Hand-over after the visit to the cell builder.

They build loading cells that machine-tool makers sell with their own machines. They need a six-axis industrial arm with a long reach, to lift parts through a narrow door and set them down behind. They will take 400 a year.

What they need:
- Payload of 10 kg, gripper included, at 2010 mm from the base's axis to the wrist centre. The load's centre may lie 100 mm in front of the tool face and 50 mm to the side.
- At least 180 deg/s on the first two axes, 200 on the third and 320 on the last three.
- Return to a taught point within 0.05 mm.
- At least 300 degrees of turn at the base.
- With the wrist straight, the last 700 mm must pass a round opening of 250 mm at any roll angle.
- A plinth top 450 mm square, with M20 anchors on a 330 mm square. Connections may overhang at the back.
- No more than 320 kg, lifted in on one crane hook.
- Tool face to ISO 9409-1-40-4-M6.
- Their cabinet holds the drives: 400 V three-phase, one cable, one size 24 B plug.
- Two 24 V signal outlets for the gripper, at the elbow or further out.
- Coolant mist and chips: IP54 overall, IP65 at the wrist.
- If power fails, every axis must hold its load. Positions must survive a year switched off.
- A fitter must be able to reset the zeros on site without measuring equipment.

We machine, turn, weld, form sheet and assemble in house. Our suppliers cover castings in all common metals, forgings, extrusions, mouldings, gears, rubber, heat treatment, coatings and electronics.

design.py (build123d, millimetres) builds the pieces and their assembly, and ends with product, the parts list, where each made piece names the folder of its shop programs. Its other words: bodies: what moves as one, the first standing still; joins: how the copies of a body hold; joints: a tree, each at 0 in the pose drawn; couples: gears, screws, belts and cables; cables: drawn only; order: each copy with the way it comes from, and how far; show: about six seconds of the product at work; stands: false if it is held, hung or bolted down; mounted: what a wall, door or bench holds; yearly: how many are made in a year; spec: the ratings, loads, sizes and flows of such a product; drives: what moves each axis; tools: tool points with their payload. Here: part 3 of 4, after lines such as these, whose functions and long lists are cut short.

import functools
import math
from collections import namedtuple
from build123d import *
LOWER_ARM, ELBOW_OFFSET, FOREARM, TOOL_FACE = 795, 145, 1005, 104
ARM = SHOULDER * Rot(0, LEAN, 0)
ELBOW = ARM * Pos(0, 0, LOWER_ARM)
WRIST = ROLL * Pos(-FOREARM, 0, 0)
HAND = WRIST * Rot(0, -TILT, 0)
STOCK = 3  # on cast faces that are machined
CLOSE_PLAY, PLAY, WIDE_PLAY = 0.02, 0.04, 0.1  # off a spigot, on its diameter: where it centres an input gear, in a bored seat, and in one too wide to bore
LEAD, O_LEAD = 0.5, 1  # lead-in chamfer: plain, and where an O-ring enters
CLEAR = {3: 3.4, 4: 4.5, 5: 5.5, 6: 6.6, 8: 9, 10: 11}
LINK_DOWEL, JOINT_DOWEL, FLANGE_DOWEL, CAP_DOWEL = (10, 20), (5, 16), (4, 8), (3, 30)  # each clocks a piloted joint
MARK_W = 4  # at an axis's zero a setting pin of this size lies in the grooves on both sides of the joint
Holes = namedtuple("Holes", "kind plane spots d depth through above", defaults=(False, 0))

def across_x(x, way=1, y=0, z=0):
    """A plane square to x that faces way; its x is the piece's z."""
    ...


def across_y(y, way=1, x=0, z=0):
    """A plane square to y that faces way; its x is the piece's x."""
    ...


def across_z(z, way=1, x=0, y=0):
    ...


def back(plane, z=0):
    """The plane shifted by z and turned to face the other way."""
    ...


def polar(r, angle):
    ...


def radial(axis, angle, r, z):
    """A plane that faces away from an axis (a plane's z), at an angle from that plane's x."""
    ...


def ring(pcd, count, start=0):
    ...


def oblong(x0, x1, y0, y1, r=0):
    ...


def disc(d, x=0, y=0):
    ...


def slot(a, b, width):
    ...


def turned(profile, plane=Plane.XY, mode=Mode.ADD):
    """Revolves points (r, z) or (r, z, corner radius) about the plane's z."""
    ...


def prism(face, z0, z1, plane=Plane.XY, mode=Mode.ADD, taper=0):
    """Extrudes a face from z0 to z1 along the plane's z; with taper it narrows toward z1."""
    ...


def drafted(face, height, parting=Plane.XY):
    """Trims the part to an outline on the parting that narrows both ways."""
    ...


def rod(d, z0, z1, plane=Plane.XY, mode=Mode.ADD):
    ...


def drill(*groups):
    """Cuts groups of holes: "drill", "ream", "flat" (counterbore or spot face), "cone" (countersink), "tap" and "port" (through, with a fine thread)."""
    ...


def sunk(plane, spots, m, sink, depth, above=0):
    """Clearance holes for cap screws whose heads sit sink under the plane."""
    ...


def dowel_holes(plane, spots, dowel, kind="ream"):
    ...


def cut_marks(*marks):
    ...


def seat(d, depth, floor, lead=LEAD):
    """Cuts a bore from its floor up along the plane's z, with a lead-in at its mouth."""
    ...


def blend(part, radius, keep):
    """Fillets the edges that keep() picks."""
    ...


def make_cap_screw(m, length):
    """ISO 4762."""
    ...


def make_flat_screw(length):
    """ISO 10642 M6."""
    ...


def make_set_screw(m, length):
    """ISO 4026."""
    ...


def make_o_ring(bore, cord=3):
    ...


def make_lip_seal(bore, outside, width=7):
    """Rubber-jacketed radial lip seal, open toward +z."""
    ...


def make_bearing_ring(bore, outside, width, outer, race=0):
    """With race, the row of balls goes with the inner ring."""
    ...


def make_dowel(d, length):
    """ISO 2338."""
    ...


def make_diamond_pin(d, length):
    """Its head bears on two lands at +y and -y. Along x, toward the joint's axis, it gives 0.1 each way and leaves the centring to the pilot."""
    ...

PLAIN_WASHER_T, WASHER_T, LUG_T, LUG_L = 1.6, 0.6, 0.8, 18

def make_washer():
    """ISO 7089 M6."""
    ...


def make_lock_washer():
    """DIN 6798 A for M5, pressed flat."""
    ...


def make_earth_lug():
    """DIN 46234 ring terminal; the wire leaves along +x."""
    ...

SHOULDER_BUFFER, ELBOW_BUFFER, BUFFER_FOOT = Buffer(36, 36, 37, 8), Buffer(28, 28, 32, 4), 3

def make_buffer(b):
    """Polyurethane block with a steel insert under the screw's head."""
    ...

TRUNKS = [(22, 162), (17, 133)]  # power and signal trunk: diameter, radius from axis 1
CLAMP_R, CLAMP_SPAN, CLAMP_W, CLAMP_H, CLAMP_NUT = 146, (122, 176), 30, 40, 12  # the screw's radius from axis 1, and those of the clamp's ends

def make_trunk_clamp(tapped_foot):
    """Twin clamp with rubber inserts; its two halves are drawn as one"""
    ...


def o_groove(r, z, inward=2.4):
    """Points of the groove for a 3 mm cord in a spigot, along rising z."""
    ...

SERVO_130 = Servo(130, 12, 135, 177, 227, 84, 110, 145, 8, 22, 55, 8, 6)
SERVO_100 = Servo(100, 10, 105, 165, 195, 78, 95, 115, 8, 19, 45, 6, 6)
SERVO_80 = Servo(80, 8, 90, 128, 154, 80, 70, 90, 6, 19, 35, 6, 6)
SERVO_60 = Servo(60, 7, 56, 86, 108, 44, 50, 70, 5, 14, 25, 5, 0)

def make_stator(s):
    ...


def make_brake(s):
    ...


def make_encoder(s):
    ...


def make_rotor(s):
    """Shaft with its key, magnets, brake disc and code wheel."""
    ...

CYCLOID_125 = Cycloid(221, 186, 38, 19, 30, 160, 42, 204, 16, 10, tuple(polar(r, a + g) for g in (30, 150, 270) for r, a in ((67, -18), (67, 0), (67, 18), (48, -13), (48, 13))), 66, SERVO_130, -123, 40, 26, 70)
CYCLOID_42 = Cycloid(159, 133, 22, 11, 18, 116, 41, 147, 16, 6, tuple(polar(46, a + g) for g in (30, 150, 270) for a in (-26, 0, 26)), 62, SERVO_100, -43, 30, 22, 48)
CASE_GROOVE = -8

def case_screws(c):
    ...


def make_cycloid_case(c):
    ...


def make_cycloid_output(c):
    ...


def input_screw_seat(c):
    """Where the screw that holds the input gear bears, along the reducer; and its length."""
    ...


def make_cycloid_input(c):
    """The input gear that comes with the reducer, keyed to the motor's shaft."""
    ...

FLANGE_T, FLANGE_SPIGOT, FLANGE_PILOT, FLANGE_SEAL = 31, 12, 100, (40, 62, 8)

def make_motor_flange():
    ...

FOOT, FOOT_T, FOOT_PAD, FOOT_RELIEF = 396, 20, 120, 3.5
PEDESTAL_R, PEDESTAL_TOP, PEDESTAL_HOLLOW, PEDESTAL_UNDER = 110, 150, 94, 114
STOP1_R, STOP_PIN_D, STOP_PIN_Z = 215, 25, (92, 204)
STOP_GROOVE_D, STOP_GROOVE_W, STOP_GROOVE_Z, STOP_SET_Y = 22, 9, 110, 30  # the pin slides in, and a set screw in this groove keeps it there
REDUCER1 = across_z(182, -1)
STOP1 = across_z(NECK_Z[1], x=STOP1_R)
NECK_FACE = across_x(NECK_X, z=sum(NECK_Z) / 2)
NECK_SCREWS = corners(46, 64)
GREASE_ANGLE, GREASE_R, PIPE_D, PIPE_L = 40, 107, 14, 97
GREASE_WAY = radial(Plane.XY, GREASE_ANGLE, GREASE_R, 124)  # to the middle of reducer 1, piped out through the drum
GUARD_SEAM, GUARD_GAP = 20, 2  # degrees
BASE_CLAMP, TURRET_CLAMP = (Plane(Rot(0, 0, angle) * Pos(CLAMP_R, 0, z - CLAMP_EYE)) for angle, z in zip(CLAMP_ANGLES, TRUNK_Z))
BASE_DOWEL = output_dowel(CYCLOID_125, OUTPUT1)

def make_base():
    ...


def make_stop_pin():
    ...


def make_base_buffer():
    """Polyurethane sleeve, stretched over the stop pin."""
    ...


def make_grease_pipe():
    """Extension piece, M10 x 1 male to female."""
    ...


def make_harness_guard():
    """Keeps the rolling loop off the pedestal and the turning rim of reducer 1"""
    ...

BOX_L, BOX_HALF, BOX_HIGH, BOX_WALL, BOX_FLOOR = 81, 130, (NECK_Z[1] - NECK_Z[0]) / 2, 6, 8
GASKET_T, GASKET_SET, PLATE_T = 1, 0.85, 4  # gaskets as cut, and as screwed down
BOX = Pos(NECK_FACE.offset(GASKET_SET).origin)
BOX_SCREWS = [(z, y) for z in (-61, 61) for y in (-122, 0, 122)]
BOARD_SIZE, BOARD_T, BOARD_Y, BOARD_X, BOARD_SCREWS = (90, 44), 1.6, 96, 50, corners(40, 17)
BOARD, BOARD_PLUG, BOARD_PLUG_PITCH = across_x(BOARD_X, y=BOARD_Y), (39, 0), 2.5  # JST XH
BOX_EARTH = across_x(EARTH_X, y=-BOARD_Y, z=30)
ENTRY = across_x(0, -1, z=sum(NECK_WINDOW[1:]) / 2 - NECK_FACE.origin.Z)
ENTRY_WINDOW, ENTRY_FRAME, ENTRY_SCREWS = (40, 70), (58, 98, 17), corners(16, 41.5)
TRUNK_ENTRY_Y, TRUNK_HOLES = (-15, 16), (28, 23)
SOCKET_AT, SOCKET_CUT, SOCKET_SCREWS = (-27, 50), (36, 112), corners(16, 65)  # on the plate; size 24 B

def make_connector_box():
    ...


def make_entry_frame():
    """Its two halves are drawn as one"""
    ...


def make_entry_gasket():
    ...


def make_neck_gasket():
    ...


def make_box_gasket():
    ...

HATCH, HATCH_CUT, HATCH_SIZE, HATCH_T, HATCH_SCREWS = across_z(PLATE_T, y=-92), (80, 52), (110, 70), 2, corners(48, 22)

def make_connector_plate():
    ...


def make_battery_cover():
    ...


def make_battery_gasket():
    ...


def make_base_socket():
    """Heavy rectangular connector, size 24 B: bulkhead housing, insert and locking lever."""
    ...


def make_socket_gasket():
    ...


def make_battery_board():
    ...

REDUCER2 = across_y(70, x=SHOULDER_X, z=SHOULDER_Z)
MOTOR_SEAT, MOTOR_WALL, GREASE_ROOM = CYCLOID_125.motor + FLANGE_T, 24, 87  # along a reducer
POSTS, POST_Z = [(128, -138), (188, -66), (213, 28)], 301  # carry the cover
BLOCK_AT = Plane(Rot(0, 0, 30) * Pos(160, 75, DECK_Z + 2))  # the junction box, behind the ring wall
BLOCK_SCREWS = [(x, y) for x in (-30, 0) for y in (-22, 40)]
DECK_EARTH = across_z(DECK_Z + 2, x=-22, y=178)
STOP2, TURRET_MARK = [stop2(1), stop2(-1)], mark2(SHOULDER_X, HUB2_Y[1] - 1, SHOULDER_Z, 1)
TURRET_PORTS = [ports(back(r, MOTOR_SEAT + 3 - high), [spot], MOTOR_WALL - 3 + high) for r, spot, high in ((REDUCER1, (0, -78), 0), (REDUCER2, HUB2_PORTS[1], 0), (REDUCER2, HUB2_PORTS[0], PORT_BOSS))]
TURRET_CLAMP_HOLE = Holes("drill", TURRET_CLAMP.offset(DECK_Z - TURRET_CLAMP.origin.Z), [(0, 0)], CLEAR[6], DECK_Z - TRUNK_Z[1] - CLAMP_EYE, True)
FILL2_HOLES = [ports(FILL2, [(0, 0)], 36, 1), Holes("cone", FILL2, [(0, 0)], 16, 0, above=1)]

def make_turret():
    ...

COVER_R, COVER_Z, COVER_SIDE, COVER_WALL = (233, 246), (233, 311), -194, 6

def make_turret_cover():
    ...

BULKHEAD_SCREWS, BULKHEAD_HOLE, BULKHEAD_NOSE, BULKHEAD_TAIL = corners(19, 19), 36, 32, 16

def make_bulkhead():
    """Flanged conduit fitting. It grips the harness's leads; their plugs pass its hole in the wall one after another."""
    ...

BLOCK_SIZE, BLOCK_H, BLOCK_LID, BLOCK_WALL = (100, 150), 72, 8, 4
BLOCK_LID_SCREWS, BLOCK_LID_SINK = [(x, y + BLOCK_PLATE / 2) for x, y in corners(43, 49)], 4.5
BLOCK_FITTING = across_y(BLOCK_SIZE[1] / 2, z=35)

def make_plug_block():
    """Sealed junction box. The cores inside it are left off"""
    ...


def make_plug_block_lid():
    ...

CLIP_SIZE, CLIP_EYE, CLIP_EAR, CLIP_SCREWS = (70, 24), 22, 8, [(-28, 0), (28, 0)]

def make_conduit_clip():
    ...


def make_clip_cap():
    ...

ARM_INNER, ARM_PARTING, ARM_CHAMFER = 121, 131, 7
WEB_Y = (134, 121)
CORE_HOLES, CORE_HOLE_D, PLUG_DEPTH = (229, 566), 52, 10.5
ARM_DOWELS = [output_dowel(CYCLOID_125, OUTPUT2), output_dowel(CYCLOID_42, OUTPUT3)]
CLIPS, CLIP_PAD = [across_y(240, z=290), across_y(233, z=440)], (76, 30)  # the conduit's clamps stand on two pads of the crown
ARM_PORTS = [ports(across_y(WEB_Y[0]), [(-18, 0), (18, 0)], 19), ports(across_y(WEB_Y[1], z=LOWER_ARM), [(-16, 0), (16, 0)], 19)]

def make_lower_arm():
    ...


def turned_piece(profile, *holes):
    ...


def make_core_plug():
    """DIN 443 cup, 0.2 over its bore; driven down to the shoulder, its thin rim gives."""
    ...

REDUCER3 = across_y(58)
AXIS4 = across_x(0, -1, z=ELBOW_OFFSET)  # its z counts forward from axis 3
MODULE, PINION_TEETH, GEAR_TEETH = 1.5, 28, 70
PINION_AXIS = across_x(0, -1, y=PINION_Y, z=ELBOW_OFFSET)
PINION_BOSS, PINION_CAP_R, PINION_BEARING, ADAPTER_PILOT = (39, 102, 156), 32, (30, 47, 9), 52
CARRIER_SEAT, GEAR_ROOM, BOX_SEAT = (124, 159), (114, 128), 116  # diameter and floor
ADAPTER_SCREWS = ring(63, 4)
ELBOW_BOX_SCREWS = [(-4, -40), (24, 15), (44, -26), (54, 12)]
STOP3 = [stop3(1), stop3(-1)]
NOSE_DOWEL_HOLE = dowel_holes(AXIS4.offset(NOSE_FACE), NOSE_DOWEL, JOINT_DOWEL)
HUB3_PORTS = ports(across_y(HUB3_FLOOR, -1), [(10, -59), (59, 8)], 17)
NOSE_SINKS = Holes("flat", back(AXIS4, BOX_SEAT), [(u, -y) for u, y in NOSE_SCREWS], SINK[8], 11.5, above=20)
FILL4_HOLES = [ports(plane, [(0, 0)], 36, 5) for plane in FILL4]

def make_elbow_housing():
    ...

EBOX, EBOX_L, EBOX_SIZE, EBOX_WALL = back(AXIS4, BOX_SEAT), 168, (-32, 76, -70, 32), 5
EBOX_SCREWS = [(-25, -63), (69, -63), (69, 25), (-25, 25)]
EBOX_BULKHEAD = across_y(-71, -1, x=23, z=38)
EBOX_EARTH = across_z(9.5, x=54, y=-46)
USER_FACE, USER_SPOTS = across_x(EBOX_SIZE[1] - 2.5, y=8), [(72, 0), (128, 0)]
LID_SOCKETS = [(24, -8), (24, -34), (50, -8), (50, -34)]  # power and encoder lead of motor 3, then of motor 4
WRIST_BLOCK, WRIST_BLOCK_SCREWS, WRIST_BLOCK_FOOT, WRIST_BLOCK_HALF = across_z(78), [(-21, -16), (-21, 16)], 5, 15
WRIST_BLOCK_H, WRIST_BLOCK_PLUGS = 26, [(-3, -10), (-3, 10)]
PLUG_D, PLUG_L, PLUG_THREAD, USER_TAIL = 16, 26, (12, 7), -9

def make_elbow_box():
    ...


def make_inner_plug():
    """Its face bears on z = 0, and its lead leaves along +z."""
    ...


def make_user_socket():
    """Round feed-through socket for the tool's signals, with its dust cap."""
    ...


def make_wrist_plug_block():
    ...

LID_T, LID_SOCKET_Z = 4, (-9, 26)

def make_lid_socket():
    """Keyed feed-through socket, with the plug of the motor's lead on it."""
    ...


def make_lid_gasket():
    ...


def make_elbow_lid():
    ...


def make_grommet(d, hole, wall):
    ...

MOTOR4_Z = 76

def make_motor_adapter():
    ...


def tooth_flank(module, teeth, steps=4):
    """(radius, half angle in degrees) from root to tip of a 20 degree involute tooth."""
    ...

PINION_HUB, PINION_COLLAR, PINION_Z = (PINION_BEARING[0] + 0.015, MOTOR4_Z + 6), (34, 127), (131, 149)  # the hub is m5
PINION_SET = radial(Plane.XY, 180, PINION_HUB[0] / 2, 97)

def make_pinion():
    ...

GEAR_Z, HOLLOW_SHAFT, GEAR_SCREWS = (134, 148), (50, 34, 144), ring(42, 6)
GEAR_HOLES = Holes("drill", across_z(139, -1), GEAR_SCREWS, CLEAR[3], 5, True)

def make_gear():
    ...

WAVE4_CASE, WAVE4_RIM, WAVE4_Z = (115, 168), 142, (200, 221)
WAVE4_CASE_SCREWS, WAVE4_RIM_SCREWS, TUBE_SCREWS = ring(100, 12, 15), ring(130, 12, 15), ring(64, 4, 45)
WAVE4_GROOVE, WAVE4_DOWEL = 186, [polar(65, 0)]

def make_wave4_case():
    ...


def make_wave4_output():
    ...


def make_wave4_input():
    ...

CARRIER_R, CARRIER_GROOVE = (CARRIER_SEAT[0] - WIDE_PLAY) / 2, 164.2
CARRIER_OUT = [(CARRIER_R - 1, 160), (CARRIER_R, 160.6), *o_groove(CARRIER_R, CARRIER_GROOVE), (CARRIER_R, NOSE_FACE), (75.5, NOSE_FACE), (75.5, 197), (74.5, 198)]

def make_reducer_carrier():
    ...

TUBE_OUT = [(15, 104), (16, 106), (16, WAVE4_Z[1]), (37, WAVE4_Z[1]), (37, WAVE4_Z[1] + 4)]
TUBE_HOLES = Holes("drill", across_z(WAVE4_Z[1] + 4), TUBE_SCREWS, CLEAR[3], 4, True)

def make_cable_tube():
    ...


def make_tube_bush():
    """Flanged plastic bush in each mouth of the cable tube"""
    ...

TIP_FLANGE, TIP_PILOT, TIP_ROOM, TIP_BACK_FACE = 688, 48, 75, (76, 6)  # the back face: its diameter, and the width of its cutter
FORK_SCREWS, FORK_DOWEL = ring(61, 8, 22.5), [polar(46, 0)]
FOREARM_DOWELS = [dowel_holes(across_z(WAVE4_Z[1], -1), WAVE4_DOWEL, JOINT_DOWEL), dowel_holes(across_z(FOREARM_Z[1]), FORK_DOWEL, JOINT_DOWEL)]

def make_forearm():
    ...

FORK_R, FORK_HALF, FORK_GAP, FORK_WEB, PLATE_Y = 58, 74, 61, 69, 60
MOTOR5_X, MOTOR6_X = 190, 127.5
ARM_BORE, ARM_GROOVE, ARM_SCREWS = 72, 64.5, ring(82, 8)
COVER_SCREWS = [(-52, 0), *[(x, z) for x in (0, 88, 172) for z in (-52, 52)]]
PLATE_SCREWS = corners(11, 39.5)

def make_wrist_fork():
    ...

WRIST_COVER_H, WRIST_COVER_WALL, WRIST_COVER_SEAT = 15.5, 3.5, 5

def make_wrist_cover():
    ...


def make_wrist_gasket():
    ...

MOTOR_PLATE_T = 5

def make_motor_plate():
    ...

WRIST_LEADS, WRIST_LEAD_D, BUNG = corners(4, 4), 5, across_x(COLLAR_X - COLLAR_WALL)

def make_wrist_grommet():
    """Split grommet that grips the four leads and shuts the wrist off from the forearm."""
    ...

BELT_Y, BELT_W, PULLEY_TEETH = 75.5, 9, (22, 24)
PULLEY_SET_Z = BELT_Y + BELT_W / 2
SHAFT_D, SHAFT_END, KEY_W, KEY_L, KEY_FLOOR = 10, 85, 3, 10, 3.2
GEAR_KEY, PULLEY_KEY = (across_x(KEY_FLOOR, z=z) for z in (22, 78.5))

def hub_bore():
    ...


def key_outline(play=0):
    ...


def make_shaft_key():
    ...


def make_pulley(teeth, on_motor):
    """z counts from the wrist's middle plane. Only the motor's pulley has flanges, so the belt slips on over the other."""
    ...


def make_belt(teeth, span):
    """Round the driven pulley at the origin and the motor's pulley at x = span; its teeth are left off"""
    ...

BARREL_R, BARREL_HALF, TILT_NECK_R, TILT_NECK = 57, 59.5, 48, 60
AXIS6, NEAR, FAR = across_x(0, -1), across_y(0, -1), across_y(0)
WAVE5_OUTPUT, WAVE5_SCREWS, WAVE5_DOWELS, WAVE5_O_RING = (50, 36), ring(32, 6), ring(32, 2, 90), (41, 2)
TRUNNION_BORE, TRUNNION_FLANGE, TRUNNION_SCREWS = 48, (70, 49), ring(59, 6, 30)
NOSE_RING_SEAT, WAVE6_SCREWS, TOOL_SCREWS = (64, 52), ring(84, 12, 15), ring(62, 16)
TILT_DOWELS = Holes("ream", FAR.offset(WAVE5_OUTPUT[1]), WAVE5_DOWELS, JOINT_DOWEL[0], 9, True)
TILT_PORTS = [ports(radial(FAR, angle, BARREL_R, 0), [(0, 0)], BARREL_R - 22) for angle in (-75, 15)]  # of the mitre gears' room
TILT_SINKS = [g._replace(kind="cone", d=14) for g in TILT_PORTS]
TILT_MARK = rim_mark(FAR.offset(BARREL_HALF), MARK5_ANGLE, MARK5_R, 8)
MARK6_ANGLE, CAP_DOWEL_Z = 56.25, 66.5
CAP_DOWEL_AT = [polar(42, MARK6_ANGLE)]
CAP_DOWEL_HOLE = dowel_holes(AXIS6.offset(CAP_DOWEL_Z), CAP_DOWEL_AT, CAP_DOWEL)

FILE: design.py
TILT_HOLES = [
    TILT_DOWELS,
    CAP_DOWEL_HOLE,
    Holes("drill", FAR.offset(WAVE5_OUTPUT[1]), WAVE5_SCREWS, CLEAR[6], 9, True),
    Holes("tap", NEAR.offset(TRUNNION_FLANGE[1]), TRUNNION_SCREWS, 4, 10),
    Holes("tap", AXIS6.offset(TILT_NECK), WAVE6_SCREWS, 3, 11.5),
]


def tilt_skin():
    with BuildPart() as p:
        half = BARREL_HALF + STOCK
        turned([(0, -half - 1), (BARREL_R, -half - 1), (BARREL_R, half + 1), (0, half + 1)], FAR)
        rod(2 * TILT_NECK_R, 0, TILT_NECK + STOCK + 1, AXIS6)
        blend(p.part, 4, lambda e: e.geom_type not in (GeomType.LINE, GeomType.CIRCLE))
        drafted(oblong(-TILT_NECK - STOCK - 0.5, 70, -half - 0.5, half + 0.5), 60)
    return p.part


def tilt_room(prints=0):
    with BuildPart() as p:
        turned([(0, -66 - prints), (21, -66 - prints), (21, 24), (0, 24)], FAR)
        rod(46, 0, 66 + prints, AXIS6)
    return p.part


def make_tilt_housing():
    with BuildPart() as p:
        add(tilt_skin())
        add(tilt_room(), mode=Mode.SUBTRACT)
        for side in (FAR, NEAR):
            rod(130, BARREL_HALF, 70, side, Mode.SUBTRACT)
        rod(110, TILT_NECK, 70, AXIS6, Mode.SUBTRACT)
        rod(ARM_BORE + 2, WAVE5_OUTPUT[1] + 3, 70, FAR, Mode.SUBTRACT)
        seat(WAVE5_OUTPUT[0], 3, FAR.offset(WAVE5_OUTPUT[1]))
        rod(TRUNNION_FLANGE[0] + 1, TRUNNION_FLANGE[1], 70, NEAR, Mode.SUBTRACT)
        seat(TRUNNION_BORE, TRUNNION_FLANGE[1] + 27, NEAR.offset(-27), O_LEAD)
        seat(NOSE_RING_SEAT[0], TILT_NECK - NOSE_RING_SEAT[1], AXIS6.offset(NOSE_RING_SEAT[1]), O_LEAD)
        rod(52, 40, 70, AXIS6, Mode.SUBTRACT)
        drill(*TILT_HOLES, *TILT_PORTS, *TILT_SINKS)
        cut_marks(TILT_MARK)
    return p.part


# Cup-type strain wave unit of axis 5, size 20; z counts from the wrist's middle plane
def make_wave5_case():
    r = (ARM_BORE - PLAY) / 2
    return turned_piece([(25.05, 41), (r - LEAD, 41), (r, 41 + LEAD), *o_groove(r, ARM_GROOVE), (r, FORK_WEB), (45, FORK_WEB), (45, 73.5), (12, 73.5), (12, 71.5), (7.05, 71.5), (7.05, 66.1), (25.05, 66.1), (25.05, 52.1), (30, 52.1), (30, 44.9), (25.05, 44.9)],
                        Holes("drill", across_z(73.5), ARM_SCREWS, CLEAR[4], 4.5, True))


def make_wave5_output():
    r, z, g = (WAVE5_OUTPUT[0] - PLAY) / 2, WAVE5_OUTPUT[1], sum(WAVE5_O_RING) / 2
    groove = [(g - 1.5, z), (g - 1.5, z + 1.55), (g + 1.2, z + 1.55), (g + 1.2, z)]
    return turned_piece([(0, z), *groove, (r - LEAD, z), (r, z + LEAD), (r, 45), (29.9, 45), (29.9, 52), (r, 52), (r, 65), (23.5, 65), (23.5, 54.9), (0, 54.9)],
                        Holes("flat", across_z(z, -1), WAVE5_SCREWS, 6, 13), dowel_holes(across_z(z, -1), WAVE5_DOWELS, JOINT_DOWEL, "flat"))


def make_wave5_input():
    with BuildPart() as p:
        turned([(0, 55), (23.4, 55), (23.4, 66), (7, 66), (7, 72), (SHAFT_D / 2 - 0.01, 72), (SHAFT_D / 2 - 0.01, SHAFT_END), (0, SHAFT_END)])
        prism(key_outline(CLOSE_PLAY), 0, KEY_W, PULLEY_KEY)
    return p.part


# Trunnion with the mitre shaft, and the cap that carries its bearing; z counts from the wrist's middle plane
TILT_BEARING, SHAFT_BEARING, MITRE_BACK = (35, 47, 7), (10, 26, 8), 30
SHAFT_SEAL, SHAFT_SEAL_Z = (12, 22, 7), 45  # keeps the mitre gears' grease off the belt
TRUNNION_R, TRUNNION_GROOVE, SHAFT_BEARING_Z = (TRUNNION_BORE - PLAY) / 2, 43, (MITRE_BACK, 64)
TRUNNION_OUT = [(TRUNNION_R - 1, MITRE_BACK), (TRUNNION_R, MITRE_BACK + 1), *o_groove(TRUNNION_R, TRUNNION_GROOVE), (TRUNNION_R, TRUNNION_FLANGE[1]), (35, TRUNNION_FLANGE[1]), (35, 59), (19.3, 59), (19.3, 62), (17.49, 62), (17.49, 71.5), (17, 72)]
TRUNNION_IN = [(13.3, 72), (13, 71.7), (13, 64), (11.5, 64), (11, 63.5), (11, SHAFT_SEAL_Z), (10, SHAFT_SEAL_Z), (10, 38), (13, 38), (13, MITRE_BACK + 0.3), (13.3, MITRE_BACK)]
TRUNNION_HOLES = sunk(across_z(59), TRUNNION_SCREWS, 4, 4.5, 10)


def make_trunnion():
    return turned_piece(TRUNNION_OUT + TRUNNION_IN, *TRUNNION_HOLES)


CAP_R, CAP_FLOAT = (ARM_BORE - PLAY) / 2, 0.3  # reducer 5 locates the axis, so this bearing floats
CAP_OUT = [(CAP_R - LEAD, FORK_GAP), (CAP_R, FORK_GAP + LEAD), *o_groove(CAP_R, ARM_GROOVE), (CAP_R, FORK_WEB), (45, FORK_WEB), (45, 73.5)]
CAP_IN = [(21.5, 73.5), (21.5, FORK_WEB + CAP_FLOAT), (23.5, FORK_WEB + CAP_FLOAT), (23.5, FORK_GAP + LEAD), (24, FORK_GAP)]
CAP_HOLES = Holes("drill", across_z(73.5), ARM_SCREWS, CLEAR[4], 4.5, True)


def make_bearing_cap():
    return turned_piece(CAP_OUT + CAP_IN, CAP_HOLES)


COLLAR_Z = (MITRE_BACK + SHAFT_BEARING[2], SHAFT_BEARING_Z[1])  # the shaft's collar stands between its two bearings and carries the seal
MITRE_SHAFT = [(4.5, 14), (5, 14.5), (5, COLLAR_Z[0]), (5.7, COLLAR_Z[0]), (6, COLLAR_Z[0] + 1), (6, COLLAR_Z[1]), (5, COLLAR_Z[1]), (5, SHAFT_END - 0.5), (4.5, SHAFT_END)]
MITRE_SET_Z = 25.5


def make_mitre_shaft():
    with BuildPart() as p:
        turned([(0, MITRE_SHAFT[0][1]), *MITRE_SHAFT, (0, SHAFT_END)])
        for key in (GEAR_KEY, PULLEY_KEY):
            prism(key_outline(), 0, KEY_W, key, Mode.SUBTRACT)
    return p.part


@functools.cache
def make_mitre_gear():
    """Module 1.5, 20 teeth, its apex at the origin."""
    teeth, cone = 20, 15 * 2**0.5
    flank = tooth_flank(MODULE, teeth * 2**0.5, 3)
    slopes = [(r / (2 * cone - r), h * 2**0.5) for r, h in [(flank[0][0], flank[1][1]), *flank[1:]]]
    star = [polar(t, k * 360 / teeth + side * h) for k in range(teeth) for side in (-1, 1) for t, h in slopes[::-side]]
    with BuildPart() as p:
        add(Solid.make_loft([Wire.make_polygon([(x * z, y * z, z) for x, y in star]) for z in (9, 18)], ruled=True))
        turned([(0, 13), (8.5, 13), (12.2, 9.3), (16.5, 13.5), (12.5, 17.5), (0, 17.5)], mode=Mode.INTERSECT)
        rod(20, 16, MITRE_BACK - 0.5)
        rod(15, 16, MITRE_BACK)
        prism(hub_bore(), 0, MITRE_BACK, mode=Mode.SUBTRACT)
        rod(4, 0, 20, radial(Plane.XY, 180, 0, MITRE_SET_Z), Mode.SUBTRACT)
    return p.part


# Axis 6: z counts from the wrist's centre
WAVE6_Z, WAVE6_FACE, WAVE6_GROOVE, WAVE6_DOWEL = (67, 75), 87, 60, [polar(24, 22.5)]
PULLER_STEP = (45, WAVE6_Z[0] - 2)  # leaves a groove behind the seal cap, for a puller's claws
RING_R6, NOSE_RING_GROOVE = (NOSE_RING_SEAT[0] - PLAY) / 2, 56.5
NOSE_RING_OUT = [(RING_R6 - 0.7, 52.5), (RING_R6, 53), *o_groove(RING_R6, NOSE_RING_GROOVE), (RING_R6, TILT_NECK), (47, TILT_NECK), (47.8, TILT_NECK + 0.8), (47.8, PULLER_STEP[1] - 0.5), (47.3, PULLER_STEP[1]),
                 PULLER_STEP, (PULLER_STEP[0], WAVE6_Z[0])]
NOSE_RING_IN = [(25 + O_LEAD, WAVE6_Z[0]), (25, WAVE6_Z[0] - O_LEAD), (25, 52.5)]
NOSE_RING_HOLES = [Holes("drill", across_z(WAVE6_Z[0]), WAVE6_SCREWS, CLEAR[3], 7, True), Holes("ream", across_z(WAVE6_Z[0]), CAP_DOWEL_AT, CAP_DOWEL[0], 7, True)]


def make_nose_ring():
    return turned_piece(NOSE_RING_OUT + NOSE_RING_IN, *NOSE_RING_HOLES)


def make_wave6_case():
    """Hat-type strain wave unit, size 20."""
    rear, front = WAVE6_Z
    return turned_piece([(7.05, 45), (24.5, 45), (25 - PLAY / 2, 45.5), *o_groove(25 - PLAY / 2, WAVE6_GROOVE), (25 - PLAY / 2, rear), (45, rear), (45, front), (31.05, front), (31.05, 73.1), (34, 73.1), (34, 68.9), (7.05, 68.9)],
                        Holes("drill", across_z(front), WAVE6_SCREWS, CLEAR[3], 8, True), Holes("ream", across_z(front), CAP_DOWEL_AT, CAP_DOWEL[0], 8, True))


def make_wave6_output():
    return turned_piece([(24.1, 69), (33.9, 69), (33.9, 73), (31, 73), (31, 75.3), (35, 75.3), (35, WAVE6_FACE), (15, WAVE6_FACE), (15, 84.5), (0, 84.5), (0, 81.1), (24.1, 81.1)],
                        Holes("flat", across_z(WAVE6_FACE), TOOL_SCREWS, 3, 8), dowel_holes(across_z(WAVE6_FACE), WAVE6_DOWEL, FLANGE_DOWEL, "flat"))


def make_wave6_input():
    with BuildPart() as p:
        turned([(0, 14), (SHAFT_D / 2 - 0.01, 14), (SHAFT_D / 2 - 0.01, MITRE_BACK), (7, MITRE_BACK), (7, 69), (24, 69), (24, 81), (0, 81)])
        prism(key_outline(CLOSE_PLAY), 0, KEY_W, GEAR_KEY)
    return p.part


FLANGE_LIP, LIP_Z = (70, 78, 5), 79.5  # the seal in the cap
LIP_R, CAP_FRONT = FLANGE_LIP[1] / 2, LIP_Z + FLANGE_LIP[2]
CAP_SHOULDER, CAP_LUG_R, CAP_LUG_W = 78.5, (LIP_R + LEAD, 43), 14  # the lug of the zero mark

SEAL_CAP_OUT = [(47, WAVE6_Z[0]), (47, 79), (CAP_LUG_R[1], CAP_FRONT)]
SEAL_CAP_IN = [(CAP_LUG_R[0], CAP_FRONT), (LIP_R, CAP_FRONT - LEAD), (LIP_R, LIP_Z), (37, LIP_Z), (37, CAP_SHOULDER), (45.05, CAP_SHOULDER), (45.05, WAVE6_Z[0] + LEAD), (45.4, WAVE6_Z[0])]
SEAL_CAP_DOWEL = Holes("ream", across_z(CAP_SHOULDER, -1), [(x, -y) for x, y in CAP_DOWEL_AT], CAP_DOWEL[0], 3.5)
# At zero the setting pin is slid toward the axis, through the lug's groove and on into the one in the flange's back
MARK6, MARK6_R = Plane(Rot(0, 0, MARK6_ANGLE) * Pos(0, 0, WAVE6_FACE)), (30, 48)


def cut_mark6():
    prism(slot((MARK6_R[0], 0), (MARK6_R[1], 0), MARK_W), 0, MARK_W, MARK6, Mode.SUBTRACT)


def make_seal_cap():
    with BuildPart() as p:
        turned(SEAL_CAP_OUT + SEAL_CAP_IN)
        collar = disc(2 * CAP_LUG_R[1]) - disc(2 * CAP_LUG_R[0])
        prism((collar & oblong(0, MARK6_R[1], -CAP_LUG_W / 2, CAP_LUG_W / 2)).face(), CAP_FRONT - WAVE6_FACE, MARK_W, MARK6)
        cut_mark6()
        drill(SEAL_CAP_DOWEL)
    return p.part


# Tool flange to ISO 9409-1-40-4-M6
TOOL_DISC = 96
TOOL_OUT = [(14.5, 85), (15 - PLAY / 2, 85.5), (15 - PLAY / 2, WAVE6_FACE), (36, WAVE6_FACE), (36, TOOL_DISC - 0.7), (35.3, TOOL_DISC), (24.99, TOOL_DISC), (24.99, TOOL_FACE - LEAD), (24.5, TOOL_FACE)]
TOOL_IN = [(13, TOOL_FACE), (12.5, TOOL_FACE - LEAD), (12.5, TOOL_FACE - 6), (0, TOOL_FACE - 6), (0, 85)]
TOOL_HOLES = [
    Holes("drill", across_z(TOOL_DISC), TOOL_SCREWS, CLEAR[3], TOOL_DISC - WAVE6_FACE, True),
    Holes("flat", across_z(TOOL_DISC), TOOL_SCREWS, 6, 3.5),
    Holes("tap", across_z(TOOL_FACE), ring(40, 4, 45), 6, 11),
    Holes("ream", across_z(TOOL_FACE), ring(40, 4), 6, 8),
]
TOOL_DOWEL = dowel_holes(across_z(WAVE6_FACE, -1), [(x, -y) for x, y in WAVE6_DOWEL], FLANGE_DOWEL)


def make_tool_flange():
    with BuildPart() as p:
        turned(TOOL_OUT + TOOL_IN)
        drill(*TOOL_HOLES, TOOL_DOWEL)
        cut_mark6()
    return p.part


# ---------------------------------------------------------------- Where the units sit
TURN = Rot(0, 0, 180)
DRIVE1, DRIVE2, DRIVE3 = REDUCER1.location, REDUCER2.location, ELBOW * REDUCER3.location
DRIVEN2 = ARM * across_y(REDUCER2.origin.Y).location
DRIVE4, PINION = ELBOW * AXIS4.location, ELBOW * PINION_AXIS.location * TURN
MESH4 = DRIVE4 * Rot(0, 0, 90 + 180 / GEAR_TEETH)
DRIVE5, DRIVEN5, PIVOT, DRIVE6 = WRIST * FAR.location, HAND * FAR.location, HAND * NEAR.location, HAND * AXIS6.location
MESH6 = DRIVE6 * Rot(0, 0, 9)
BELT5, BELT6 = DRIVE5, WRIST * NEAR.location
SHAFT5, SHAFT6 = BELT5 * Pos(MOTOR5_X, 0, 0), BELT6 * Pos(MOTOR6_X, 0, 0)
FLANGES = [back(r, MOTOR_SEAT).location for r in (REDUCER1, REDUCER2)]
MOTORS = {
    1: (SERVO_130, DRIVE1 * Pos(0, 0, CYCLOID_125.motor)),
    2: (SERVO_130, DRIVE2 * Pos(0, 0, CYCLOID_125.motor)),
    3: (SERVO_100, DRIVE3 * Pos(0, 0, CYCLOID_42.motor) * TURN),
    4: (SERVO_80, PINION * Pos(0, 0, MOTOR4_Z)),
    5: (SERVO_60, SHAFT5 * Pos(0, 0, PLATE_Y)),
    6: (SERVO_60, SHAFT6 * Pos(0, 0, PLATE_Y) * Rot(0, 0, 90)),
}
BOX_PLATE = BOX * across_x(BOX_L + GASKET_SET).location
SOCKET = BOX_PLATE * Pos(*SOCKET_AT, PLATE_T + GASKET_SET)
ELBOW_BOX = ELBOW * EBOX.location
LID = ELBOW_BOX * Pos(0, 0, EBOX_L + GASKET_SET)
USER_SOCKETS = [ELBOW_BOX * USER_FACE.location * Pos(x, y, 0) for x, y in USER_SPOTS]
BULKHEADS = [BLOCK_AT.location * BLOCK_FITTING.location, ELBOW_BOX * EBOX_BULKHEAD.location]
EARTHS = [BOX * BOX_EARTH.location * TURN, DECK_EARTH.location * Rot(0, 0, 80), ELBOW_BOX * EBOX_EARTH.location * Rot(0, 0, 90)]
BATTERY_COVER = BOX_PLATE * HATCH.location * Pos(0, 0, GASKET_SET)
ENTRY_AT, WRIST_BLOCK_AT, GREASE_PIPE = BOX * ENTRY.offset(GASKET_SET).location, ELBOW_BOX * WRIST_BLOCK.location, GREASE_WAY.location
LID_SOCKETS_AT = [LID * Pos(x, y, LID_T) for x, y in LID_SOCKETS]
PLUGS_AT = {
    "Lid power plug": [place * across_z(LID_SOCKET_Z[0], -1).location for place in LID_SOCKETS_AT[::2]],
    "Lid encoder plug": [place * across_z(LID_SOCKET_Z[0], -1).location for place in LID_SOCKETS_AT[1::2]],
    "User plug": [place * across_z(USER_TAIL, -1).location for place in USER_SOCKETS],
    **{f"Wrist {name} plug": [WRIST_BLOCK_AT * Pos(x, y, WRIST_BLOCK_H)] for name, (x, y) in zip(("power", "encoder"), WRIST_BLOCK_PLUGS)},
}
BUFFERS, ELBOW_BUFFERS = [s.location for s in STOP2], [ELBOW * s.location for s in STOP3]


def up(z):
    return Pos(0, 0, z)


def down(z):
    """The place z along a frame, facing back."""
    return across_z(z, -1).location


def motor_screws(axis):
    s, place = MOTORS[axis]
    return [place * down(-s.flange)], ring(s.pcd, 4, 45), s.screw


CENTRE = [(0, 0)]
# Cap screws: the faces that their heads bear on, their places there, thread, length
SCREWS = {
    "Neck screw": ([BOX * across_x(BOX_FLOOR - 1.5).location], NECK_SCREWS, 6, 16),
    "Board screw": ([BOX * BOARD.location * up(BOARD_T)], BOARD_SCREWS, 3, 8),
    "Connector plate screw": ([BOX_PLATE * up(PLATE_T)], BOX_SCREWS, 5, 16),
    "Socket screw": ([SOCKET * up(4)], SOCKET_SCREWS, 4, 10),
    "Earth stud screw": ([place * up(WASHER_T + LUG_T) for place in EARTHS], CENTRE, 5, 10),
    "Pedestal screw": ([down(PEDESTAL_UNDER + 1.5)], CYCLOID_125.pattern, 10, 40),
    "Battery cover screw": ([BATTERY_COVER * up(HATCH_T)], HATCH_SCREWS, 4, 8),
    "Entry frame screw": ([ENTRY_AT * up(ENTRY_FRAME[2])], ENTRY_SCREWS, 5, 25),
    "Base clamp screw": ([BASE_CLAMP.location * up(CLAMP_H)], CENTRE, 6, 50),
    "Turret clamp screw": ([TURRET_CLAMP_HOLE.plane.location], CENTRE, 6, 60),
    "Reducer 1 screw": ([DRIVE1 * up(CYCLOID_125.flange)], case_screws(CYCLOID_125), 10, 40),
    "Reducer 2 screw": ([DRIVE2 * up(CYCLOID_125.flange)], case_screws(CYCLOID_125), 10, 40),
    "Motor 1 screw": (*motor_screws(1), 55),
    "Motor 2 screw": (*motor_screws(2), 55),
    "Turret buffer screw": ([b * up(BUFFER_FOOT) for b in BUFFERS], [(SHOULDER_BUFFER.thick / 2, 0)], SHOULDER_BUFFER.screw, 16),
    "Plug block screw": ([BLOCK_AT.location * up(BLOCK_WALL)], BLOCK_SCREWS, 5, 12),
    "Block lid screw": ([BLOCK_AT.location * up(BLOCK_H + BLOCK_LID - BLOCK_LID_SINK)], BLOCK_LID_SCREWS, 4, 12),
    "Turret bulkhead screw": ([BULKHEADS[0] * up(4)], BULKHEAD_SCREWS, 4, 12),
    "Input 1 screw": ([DRIVE1 * up(input_screw_seat(CYCLOID_125)[0])], CENTRE, 6, input_screw_seat(CYCLOID_125)[1]),
    "Input 2 screw": ([DRIVE2 * up(input_screw_seat(CYCLOID_125)[0])], CENTRE, 6, input_screw_seat(CYCLOID_125)[1]),
    "Input 3 screw": ([DRIVE3 * up(input_screw_seat(CYCLOID_42)[0])], CENTRE, 6, input_screw_seat(CYCLOID_42)[1]),
    "Shoulder screw": ([ARM * across_y(WEB_Y[0] - 1.5).location], CYCLOID_125.pattern, 10, 40),
    "Elbow screw": ([ELBOW * across_y(WEB_Y[1] - 1.5).location], CYCLOID_42.pattern, 10, 40),
    "Clip screw": ([ARM * c.location * up(CLIP_EYE + CLIP_EAR) for c in CLIPS], CLIP_SCREWS, 6, 40),
    "Reducer 3 screw": ([DRIVE3 * up(CYCLOID_42.flange)], case_screws(CYCLOID_42), 6, 25),
    "Motor 3 screw": (*motor_screws(3), 20),
    "Elbow buffer screw": ([b * up(BUFFER_FOOT) for b in ELBOW_BUFFERS], [(ELBOW_BUFFER.thick / 2, 0)], ELBOW_BUFFER.screw, 8),
    "Wrist block screw": ([WRIST_BLOCK_AT * up(WRIST_BLOCK_FOOT)], WRIST_BLOCK_SCREWS, 4, 12),
    "Elbow box screw": ([ELBOW_BOX * up(6.5)], ELBOW_BOX_SCREWS, 5, 12),
    "Elbow bulkhead screw": ([BULKHEADS[1] * up(4)], BULKHEAD_SCREWS, 4, 10),
    "Lid screw": ([LID * up(LID_T)], EBOX_SCREWS, 4, 12),
    "Adapter screw": ([PINION * down(MOTOR4_Z + 11)], ADAPTER_SCREWS, 5, 25),
    "Motor 4 screw": (*motor_screws(4), 20),
    "Nose screw": ([ELBOW_BOX * up(-NOSE_SINKS.depth)], NOSE_SINKS.spots, 8, 70),
    "Reducer 4 screw": ([DRIVE4 * down(CARRIER_OUT[0][1])], WAVE4_CASE_SCREWS, 5, 16),
    "Gear screw": ([MESH4 * GEAR_HOLES.plane.location], GEAR_SCREWS, 3, 12),
    "Forearm screw": ([DRIVE4 * down(WAVE4_Z[0] + 6)], WAVE4_RIM_SCREWS, 5, 25),
    "Tube screw": ([DRIVE4 * TUBE_HOLES.plane.location], TUBE_SCREWS, 3, 10),
    "Fork screw": ([DRIVE4 * down(TIP_FLANGE - PLAIN_WASHER_T)], FORK_SCREWS, 6, 25),
    "Reducer 5 screw": ([BELT5 * CAP_HOLES.plane.location], ARM_SCREWS, 4, 12),
    "Bearing cap screw": ([BELT6 * CAP_HOLES.plane.location], ARM_SCREWS, 4, 12),
    "Motor 5 screw": (*motor_screws(5), 12),
    "Motor 6 screw": (*motor_screws(6), 12),
    "Plate 5 screw": ([SHAFT5 * up(PLATE_Y + MOTOR_PLATE_T)], PLATE_SCREWS, 4, 12),
    "Plate 6 screw": ([SHAFT6 * up(PLATE_Y + MOTOR_PLATE_T)], PLATE_SCREWS, 4, 12),
    "Far cover screw": ([BELT5 * up(FORK_HALF + GASKET_SET + WRIST_COVER_SEAT)], COVER_SCREWS, 4, 12),
    "Near cover screw": ([BELT6 * up(FORK_HALF + GASKET_SET + WRIST_COVER_SEAT)], COVER_SCREWS, 4, 12),
    "Tilt screw": ([DRIVEN5 * down(WAVE5_OUTPUT[1] - 9 - PLAIN_WASHER_T)], WAVE5_SCREWS, 6, 20),
    "Trunnion screw": ([PIVOT * up(54.5)], TRUNNION_SCREWS, 4, 12),
    "Reducer 6 screw": ([DRIVE6 * up(WAVE6_Z[1])], WAVE6_SCREWS, 3, 25),
    "Flange screw": ([DRIVE6 * up(TOOL_DISC - 3.5)], TOOL_SCREWS, 3, 12),
}


def set_screw(place, r, z, m, length):
    """Its tip bears on a shaft at radius r."""
    return [place * radial(Plane.XY, 180, r + length, z).location], CENTRE, m, length


def plugs(frame, *groups, sink=0):
    """Grease ports are shut by taper plugs, DIN 906."""
    return [frame * g.plane.location * Pos(x, y, -sink) for g in groups for x, y in g.spots], CENTRE, 10, 8


SET_SCREWS = {
    "Base grease plug": ([GREASE_PIPE * up(PIPE_L)], CENTRE, 10, 8),
    "Turret grease plug": plugs(Pos(), *TURRET_PORTS, sink=3),
    "Turret filler plug": plugs(Pos(), FILL2_HOLES[0], sink=3),
    "Arm grease plug": plugs(ARM, *ARM_PORTS),
    "Elbow grease plug": plugs(ELBOW, HUB3_PORTS, sink=1),
    "Elbow filler plug": plugs(ELBOW, *FILL4_HOLES, sink=3),
    "Wrist grease plug": plugs(HAND, *TILT_PORTS, sink=2),
    "Stop pin set screw": set_screw(Pos(STOP1_R, 0, 0) * Rot(0, 0, -90), STOP_GROOVE_D / 2, STOP_GROOVE_Z, 8, 16),
    "Pinion set screw": set_screw(PINION, SERVO_80.shaft / 2 - 0.01, PINION_SET.origin.Z, 5, 5),
    "Motor 5 set screw": set_screw(SHAFT5, SERVO_60.shaft / 2 - 0.01, PULLEY_SET_Z, 4, 6),
    "Motor 6 set screw": set_screw(SHAFT6 * Rot(0, 0, 90), SERVO_60.shaft / 2 - 0.01, PULLEY_SET_Z, 4, 6),
    "Input 5 set screw": set_screw(BELT5, SHAFT_D / 2 - 0.01, PULLEY_SET_Z, 4, 8),
    "Shaft pulley set screw": set_screw(PIVOT, SHAFT_D / 2, PULLEY_SET_Z, 4, 8),
    "Shaft mitre set screw": set_screw(PIVOT, SHAFT_D / 2, MITRE_SET_Z, 4, 5),
    "Input 6 set screw": set_screw(MESH6, SHAFT_D / 2 - 0.01, MITRE_SET_Z, 4, 5),
}

# Dowels: the piece that they are pressed into, its place, its holes, their size
DOWELS = {
    "Base dowel": ("Base", Pos(), [BASE_DOWEL], LINK_DOWEL),
    "Arm dowel": ("Lower arm", ARM, ARM_DOWELS, LINK_DOWEL),
    "Nose dowel": ("Elbow housing", ELBOW, [NOSE_DOWEL_HOLE], JOINT_DOWEL),
    "Forearm dowel": ("Forearm", DRIVE4, FOREARM_DOWELS, JOINT_DOWEL),
    "Tilt dowel": ("Tilt housing", HAND, [TILT_DOWELS], JOINT_DOWEL),
    "Cap dowel": ("Tilt housing", HAND, [CAP_DOWEL_HOLE], CAP_DOWEL),
    "Flange dowel": ("Tool flange", DRIVE6, [TOOL_DOWEL], FLANGE_DOWEL),
}
DIAMOND_PINS = ["Base dowel", "Arm dowel", "Forearm dowel", "Tilt dowel", "Flange dowel"]  # the others are round


def dowel_places(name):
    """The x of each points away from the joint's axis."""
    _, frame, groups, _ = DOWELS[name]
    return [frame * g.plane.location * Pos(x, y, 0) * Rot(0, 0, math.degrees(math.atan2(y, x))) for g in groups for x, y in g.spots]


def dowels(name):
    d, length = DOWELS[name][3]
    pin = (make_diamond_pin if name in DIAMOND_PINS else make_dowel)(d, length)
    return [place * up(-length / 2) * pin for place in dowel_places(name)]


def washers(name):
    """Under the heads of a group of screws that bear on aluminium."""
    (face,), spots, _, _ = SCREWS[name]
    return [face * Pos(x, y, -PLAIN_WASHER_T) * make_washer() for x, y in spots]


def screws(name):
    faces, spots, m, length = SCREWS.get(name) or SET_SCREWS[name]
    screw = (make_cap_screw if name in SCREWS else make_set_screw)(m, length)
    return [face * Pos(x, y, 0) * screw for face in faces for x, y in spots]


if __name__ == "__main__":
    assembly = Compound(children=[
        Pos() * make_base(),  # Base-1
        BOX * make_connector_box(),  # Connector box-1
        Pos(STOP1_R, 0, 0) * make_stop_pin(),  # Stop pin-1
        STOP1.location * make_base_buffer(),  # Base buffer-1
        Rot(0, 0, GUARD_SEAM) * up(FOOT_T) * make_harness_guard(),  # Harness guard-1
        GREASE_PIPE * make_grease_pipe(),  # Grease pipe-1
        NECK_FACE.location * make_neck_gasket(),  # Neck gasket-1
        ENTRY_AT * up(-GASKET_SET) * make_entry_gasket(),  # Entry gasket-1
        ENTRY_AT * make_entry_frame(),  # Entry frame-1
        ENTRY_AT * Pos(0, TRUNK_ENTRY_Y[0], 0) * make_grommet(TRUNKS[0][0], TRUNK_HOLES[0], ENTRY_FRAME[2]),  # Power trunk grommet-1
        ENTRY_AT * Pos(0, TRUNK_ENTRY_Y[1], 0) * make_grommet(TRUNKS[1][0], TRUNK_HOLES[1], ENTRY_FRAME[2]),  # Signal trunk grommet-1
        BATTERY_COVER * up(-GASKET_SET) * make_battery_gasket(),  # Battery gasket-1
        BATTERY_COVER * make_battery_cover(),  # Battery cover-1
        BOX * across_x(BOX_L).location * make_box_gasket(),  # Box gasket-1
        BOX_PLATE * make_connector_plate(),  # Connector plate-1
        SOCKET * up(-GASKET_SET) * make_socket_gasket(),  # Socket gasket-1
        SOCKET * make_base_socket(),  # Base socket-1
        BOX * BOARD.location * make_battery_board(),  # Battery board-1
        *[place * make_lock_washer() for place in EARTHS],  # Earth lock washer
        *[place * up(WASHER_T) * make_earth_lug() for place in EARTHS],  # Earth lug
        *[place * make_buffer(SHOULDER_BUFFER) for place in BUFFERS],  # Buffer
        *[place * make_buffer(ELBOW_BUFFER) for place in ELBOW_BUFFERS],  # Elbow buffer
        BASE_CLAMP.location * make_trunk_clamp(False),  # Base trunk clamp-1
        TURRET_CLAMP.location * make_trunk_clamp(True),  # Turret trunk clamp-1
        Pos() * make_turret(),  # Turret-1
        Pos() * make_turret_cover(),  # Turret cover-1
        BLOCK_AT.location * make_plug_block(),  # Plug block-1
        BLOCK_AT.location * up(BLOCK_H) * make_plug_block_lid(),  # Plug block lid-1
        *[place * make_bulkhead() for place in BULKHEADS],  # Bulkhead plug
        *[place * make_cycloid_case(CYCLOID_125) for place in (DRIVE1, DRIVE2)],  # Main reducer case
        *[place * make_cycloid_output(CYCLOID_125) for place in (DRIVE1, DRIVEN2)],  # Main reducer output
        *[place * make_cycloid_input(CYCLOID_125) for place in (DRIVE1, DRIVE2)],  # Main reducer input
        *[place * up(CASE_GROOVE) * make_o_ring(181) for place in (DRIVE1, DRIVE2)],  # Main case O-ring
        *[place * up(CYCLOID_125.face - 0.9) * make_o_ring(CYCLOID_125.o_ring) for place in (DRIVE1, DRIVEN2)],  # Main output O-ring
        *[place * make_motor_flange() for place in FLANGES],  # Motor flange
        *[place * up(-6) * make_o_ring(FLANGE_PILOT - 5) for place in FLANGES],  # Motor flange O-ring
        *[place * down(6 + FLANGE_SEAL[2]) * make_lip_seal(*FLANGE_SEAL) for place in FLANGES],  # Main input seal
        *[MOTORS[k][1] * make_stator(SERVO_130) for k in (1, 2)],  # Main motor stator
        *[MOTORS[k][1] * make_rotor(SERVO_130) for k in (1, 2)],  # Main motor rotor
        *[MOTORS[k][1] * make_brake(SERVO_130) for k in (1, 2)],  # Main motor brake
        *[MOTORS[k][1] * make_encoder(SERVO_130) for k in (1, 2)],  # Main motor encoder
        ARM * make_lower_arm(),  # Lower arm-1
        *[ARM * across_y(ARM_INNER + PLUG_DEPTH, -1, z=u).location * make_core_plug() for u in CORE_HOLES],  # Core plug
        *[ARM * clip.location * make_conduit_clip() for clip in CLIPS],  # Conduit clip
        *[ARM * clip.location * up(CLIP_EYE) * make_clip_cap() for clip in CLIPS],  # Clip cap
        ELBOW * make_elbow_housing(),  # Elbow housing-1
        DRIVE3 * make_cycloid_case(CYCLOID_42),  # Elbow reducer case-1
        DRIVE3 * make_cycloid_output(CYCLOID_42),  # Elbow reducer output-1
        DRIVE3 * TURN * make_cycloid_input(CYCLOID_42),  # Elbow reducer input-1
        DRIVE3 * up(CASE_GROOVE) * make_o_ring(128),  # Elbow case O-ring-1
        DRIVE3 * up(CYCLOID_42.face - 0.9) * make_o_ring(CYCLOID_42.o_ring),  # Elbow output O-ring-1
        MOTORS[3][1] * up(8) * make_lip_seal(30, 47),  # Elbow input seal-1
        MOTORS[3][1] * make_stator(SERVO_100),  # Elbow motor stator-1
        MOTORS[3][1] * make_rotor(SERVO_100),  # Elbow motor rotor-1
        MOTORS[3][1] * make_brake(SERVO_100),  # Elbow motor brake-1
        MOTORS[3][1] * make_encoder(SERVO_100),  # Elbow motor encoder-1
        ELBOW_BOX * make_elbow_box(),  # Elbow box-1
        *[place * make_user_socket() for place in USER_SOCKETS],  # User socket
        ELBOW_BOX * up(EBOX_L) * make_lid_gasket(),  # Lid gasket-1
        LID * make_elbow_lid(),  # Elbow lid-1
        *[place * make_lid_socket() for place in LID_SOCKETS_AT[::2]],  # Lid power socket
        *[place * make_lid_socket() for place in LID_SOCKETS_AT[1::2]],  # Lid encoder socket
        WRIST_BLOCK_AT * make_wrist_plug_block(),  # Wrist plug block-1
        *[place * make_inner_plug() for place in PLUGS_AT["Lid power plug"]],  # Lid power plug
        *[place * make_inner_plug() for place in PLUGS_AT["Lid encoder plug"]],  # Lid encoder plug
        *[place * make_inner_plug() for place in PLUGS_AT["User plug"]],  # User plug
        *[place * make_inner_plug() for place in PLUGS_AT["Wrist power plug"]],  # Wrist power plug
        *[place * make_inner_plug() for place in PLUGS_AT["Wrist encoder plug"]],  # Wrist encoder plug
        PINION * make_motor_adapter(),  # Motor adapter-1
        MOTORS[4][1] * make_stator(SERVO_80),  # Roll motor stator-1
        MOTORS[4][1] * make_rotor(SERVO_80),  # Roll motor rotor-1
        MOTORS[4][1] * make_brake(SERVO_80),  # Roll motor brake-1
        MOTORS[4][1] * make_encoder(SERVO_80),  # Roll motor encoder-1
        PINION * make_pinion(),  # Pinion-1
        PINION * up(PINION_COLLAR[1] - PINION_BEARING[2]) * make_bearing_ring(*PINION_BEARING, True, 4),  # Pinion bearing outer ring-1
        PINION * up(PINION_COLLAR[1] - PINION_BEARING[2]) * make_bearing_ring(*PINION_BEARING, False, 4),  # Pinion bearing inner ring-1
        MESH4 * make_gear(),  # Gear-1
        DRIVE4 * make_reducer_carrier(),  # Reducer carrier-1
        DRIVE4 * up(CARRIER_GROOVE) * make_o_ring(119),  # Carrier O-ring-1
        DRIVE4 * make_wave4_case(),  # Roll reducer case-1
        DRIVE4 * up(WAVE4_GROOVE) * make_o_ring(WAVE4_CASE[0] - 5),  # Roll case O-ring-1
        DRIVE4 * make_wave4_output(),  # Roll reducer output-1
        MESH4 * make_wave4_input(),  # Roll reducer input-1
        DRIVE4 * make_cable_tube(),  # Cable tube-1
        *[DRIVE4 * mouth * make_tube_bush() for mouth in (down(TUBE_OUT[0][1]), up(TUBE_OUT[-1][1]))],  # Tube bush
        DRIVE4 * up(GEAR_ROOM[1] - 7) * make_lip_seal(32, 42),  # Tube seal-1
        DRIVE4 * make_forearm(),  # Forearm-1
        WRIST * make_wrist_fork(),  # Wrist fork-1
        WRIST * BUNG.location * make_wrist_grommet(),  # Wrist grommet-1
        *[side * up(ARM_GROOVE) * make_o_ring(67) for side in (BELT5, BELT6)],  # Fork O-ring
        *[side * up(FORK_HALF) * make_wrist_gasket() for side in (BELT5, BELT6)],  # Wrist gasket
        *[side * up(FORK_HALF + GASKET_SET) * make_wrist_cover() for side in (BELT5, BELT6)],  # Wrist cover
        *[shaft * up(PLATE_Y) * make_motor_plate() for shaft in (SHAFT5, SHAFT6)],  # Motor plate
        *[MOTORS[k][1] * make_stator(SERVO_60) for k in (5, 6)],  # Wrist motor stator
        *[MOTORS[k][1] * make_rotor(SERVO_60) for k in (5, 6)],  # Wrist motor rotor
        *[MOTORS[k][1] * make_brake(SERVO_60) for k in (5, 6)],  # Wrist motor brake
        *[MOTORS[k][1] * make_encoder(SERVO_60) for k in (5, 6)],  # Wrist motor encoder
        *[MOTORS[k][1] * up(-PLATE_Y) * make_pulley(PULLEY_TEETH[0], True) for k in (5, 6)],  # Motor pulley
        BELT5 * make_pulley(PULLEY_TEETH[1], False),  # Tilt pulley-1
        BELT5 * make_belt(PULLEY_TEETH[1], MOTOR5_X),  # Tilt belt-1
        PIVOT * make_pulley(PULLEY_TEETH[0], False),  # Mitre pulley-1
        BELT6 * make_belt(PULLEY_TEETH[0], MOTOR6_X),  # Flange belt-1
        DRIVE5 * make_wave5_case(),  # Tilt reducer case-1
        DRIVEN5 * make_wave5_output(),  # Tilt reducer output-1
        DRIVEN5 * up(WAVE5_OUTPUT[1] + 0.55) * make_o_ring(*WAVE5_O_RING),  # Tilt output O-ring-1
        DRIVE5 * make_wave5_input(),  # Tilt reducer input-1
        HAND * make_tilt_housing(),  # Tilt housing-1
        PIVOT * make_trunnion(),  # Trunnion-1

        PIVOT * up(TRUNNION_GROOVE) * make_o_ring(43),  # Trunnion O-ring-1
        BELT6 * make_bearing_cap(),  # Bearing cap-1
        BELT6 * up(FORK_WEB - TILT_BEARING[2]) * make_bearing_ring(*TILT_BEARING, True, 2.4),  # Pivot bearing outer ring-1
        BELT6 * up(FORK_WEB - TILT_BEARING[2]) * make_bearing_ring(*TILT_BEARING, False, 2.4),  # Pivot bearing inner ring-1
        *[PIVOT * up(z) * make_bearing_ring(*SHAFT_BEARING, True, 3) for z in SHAFT_BEARING_Z],  # Shaft bearing outer ring
        *[PIVOT * up(z) * make_bearing_ring(*SHAFT_BEARING, False, 3) for z in SHAFT_BEARING_Z],  # Shaft bearing inner ring
        PIVOT * make_mitre_shaft(),  # Mitre shaft-1
        PIVOT * down(SHAFT_SEAL_Z + SHAFT_SEAL[2]) * make_lip_seal(*SHAFT_SEAL),  # Shaft seal-1
        *[PIVOT * key.location * make_shaft_key() for key in (GEAR_KEY, PULLEY_KEY)],  # Shaft key
        *[place * make_mitre_gear() for place in (PIVOT, MESH6)],  # Mitre gear
        DRIVE6 * make_nose_ring(),  # Nose ring-1
        DRIVE6 * up(NOSE_RING_GROOVE) * make_o_ring(59),  # Nose ring O-ring-1
        DRIVE6 * make_wave6_case(),  # Flange reducer case-1
        DRIVE6 * up(WAVE6_GROOVE) * make_o_ring(45),  # Flange case O-ring-1
        DRIVE6 * make_wave6_output(),  # Flange reducer output-1
        MESH6 * make_wave6_input(),  # Flange reducer input-1
        DRIVE6 * make_seal_cap(),  # Seal cap-1
        DRIVE6 * up(LIP_Z) * make_lip_seal(*FLANGE_LIP),  # Flange seal-1
        DRIVE6 * make_tool_flange(),  # Tool flange-1
        *dowels("Base dowel"),  # Base dowel
        *dowels("Arm dowel"),  # Arm dowel
        *dowels("Nose dowel"),  # Nose dowel
        *dowels("Forearm dowel"),  # Forearm dowel
        *dowels("Tilt dowel"),  # Tilt dowel
        *dowels("Cap dowel"),  # Cap dowel
        *dowels("Flange dowel"),  # Flange dowel
        *washers("Fork screw"),  # Fork washer
        *washers("Tilt screw"),  # Tilt washer
        *screws("Neck screw"),  # Neck screw
        *screws("Board screw"),  # Board screw
        *screws("Connector plate screw"),  # Connector plate screw
        *screws("Socket screw"),  # Socket screw
        *screws("Earth stud screw"),  # Earth stud screw
        *screws("Pedestal screw"),  # Pedestal screw
        *screws("Battery cover screw"),  # Battery cover screw
        *screws("Entry frame screw"),  # Entry frame screw
        *screws("Base clamp screw"),  # Base clamp screw
        *screws("Turret clamp screw"),  # Turret clamp screw
        *screws("Reducer 1 screw"),  # Reducer 1 screw
        *screws("Reducer 2 screw"),  # Reducer 2 screw
        *screws("Motor 1 screw"),  # Motor 1 screw
        *screws("Motor 2 screw"),  # Motor 2 screw
        *screws("Turret buffer screw"),  # Turret buffer screw
        *screws("Plug block screw"),  # Plug block screw
        *screws("Block lid screw"),  # Block lid screw
        *screws("Turret bulkhead screw"),  # Turret bulkhead screw
        *[Pos(x, y, COVER_Z[1]) * make_flat_screw(20) for x, y in POSTS],  # Turret cover screw
        *screws("Input 1 screw"),  # Input 1 screw
        *screws("Input 2 screw"),  # Input 2 screw
        *screws("Input 3 screw"),  # Input 3 screw
        *screws("Shoulder screw"),  # Shoulder screw
        *screws("Elbow screw"),  # Elbow screw
        *screws("Clip screw"),  # Clip screw
        *screws("Reducer 3 screw"),  # Reducer 3 screw
        *screws("Motor 3 screw"),  # Motor 3 screw
        *screws("Elbow buffer screw"),  # Elbow buffer screw
        *screws("Wrist block screw"),  # Wrist block screw
        *screws("Elbow box screw"),  # Elbow box screw
        *screws("Elbow bulkhead screw"),  # Elbow bulkhead screw
        *screws("Lid screw"),  # Lid screw
        *screws("Adapter screw"),  # Adapter screw
        *screws("Motor 4 screw"),  # Motor 4 screw
        *screws("Nose screw"),  # Nose screw
        *screws("Reducer 4 screw"),  # Reducer 4 screw
        *screws("Gear screw"),  # Gear screw
        *screws("Forearm screw"),  # Forearm screw
        *screws("Tube screw"),  # Tube screw
        *screws("Fork screw"),  # Fork screw
        *screws("Reducer 5 screw"),  # Reducer 5 screw
        *screws("Bearing cap screw"),  # Bearing cap screw
        *screws("Motor 5 screw"),  # Motor 5 screw
        *screws("Motor 6 screw"),  # Motor 6 screw
        *screws("Plate 5 screw"),  # Plate 5 screw
        *screws("Plate 6 screw"),  # Plate 6 screw
        *screws("Far cover screw"),  # Far cover screw
        *screws("Near cover screw"),  # Near cover screw
        *screws("Tilt screw"),  # Tilt screw
        *screws("Trunnion screw"),  # Trunnion screw
        *screws("Reducer 6 screw"),  # Reducer 6 screw
        *screws("Flange screw"),  # Flange screw
        *screws("Base grease plug"),  # Base grease plug
        *screws("Turret grease plug"),  # Turret grease plug
        *screws("Turret filler plug"),  # Turret filler plug
        *screws("Arm grease plug"),  # Arm grease plug
        *screws("Elbow grease plug"),  # Elbow grease plug
        *screws("Elbow filler plug"),  # Elbow filler plug
        *screws("Wrist grease plug"),  # Wrist grease plug
        *screws("Stop pin set screw"),  # Stop pin set screw
        *screws("Pinion set screw"),  # Pinion set screw
        *screws("Motor 5 set screw"),  # Motor 5 set screw
        *screws("Motor 6 set screw"),  # Motor 6 set screw
        *screws("Input 5 set screw"),  # Input 5 set screw
        *screws("Shaft pulley set screw"),  # Shaft pulley set screw
        *screws("Shaft mitre set screw"),  # Shaft mitre set screw
        *screws("Input 6 set screw"),  # Input 6 set screw
    ])


# ---------------------------------------------------------------- Product
def every(*names):
    """All copies of some groups of screws."""
    groups = {**SCREWS, **SET_SCREWS}
    return [copy for n in names for copy in numbered(n, len(groups[n][0]) * len(groups[n][1]))]


def numbered(name, count):
    return [f"{name}-{k + 1}" for k in range(count)]


def pins(*names):
    """All copies of some groups of dowels."""
    return [copy for n in names for copy in numbered(n, len(dowel_places(n)))]


def one(*names, copy=1):
    return [f"{n}-{copy}" for n in names]


def both(*names):
    return one(*names) + one(*names, copy=2)


def point(place, x=0, y=0, z=0):
    return [round(v, 3) for v in (place * Pos(x, y, z)).position]
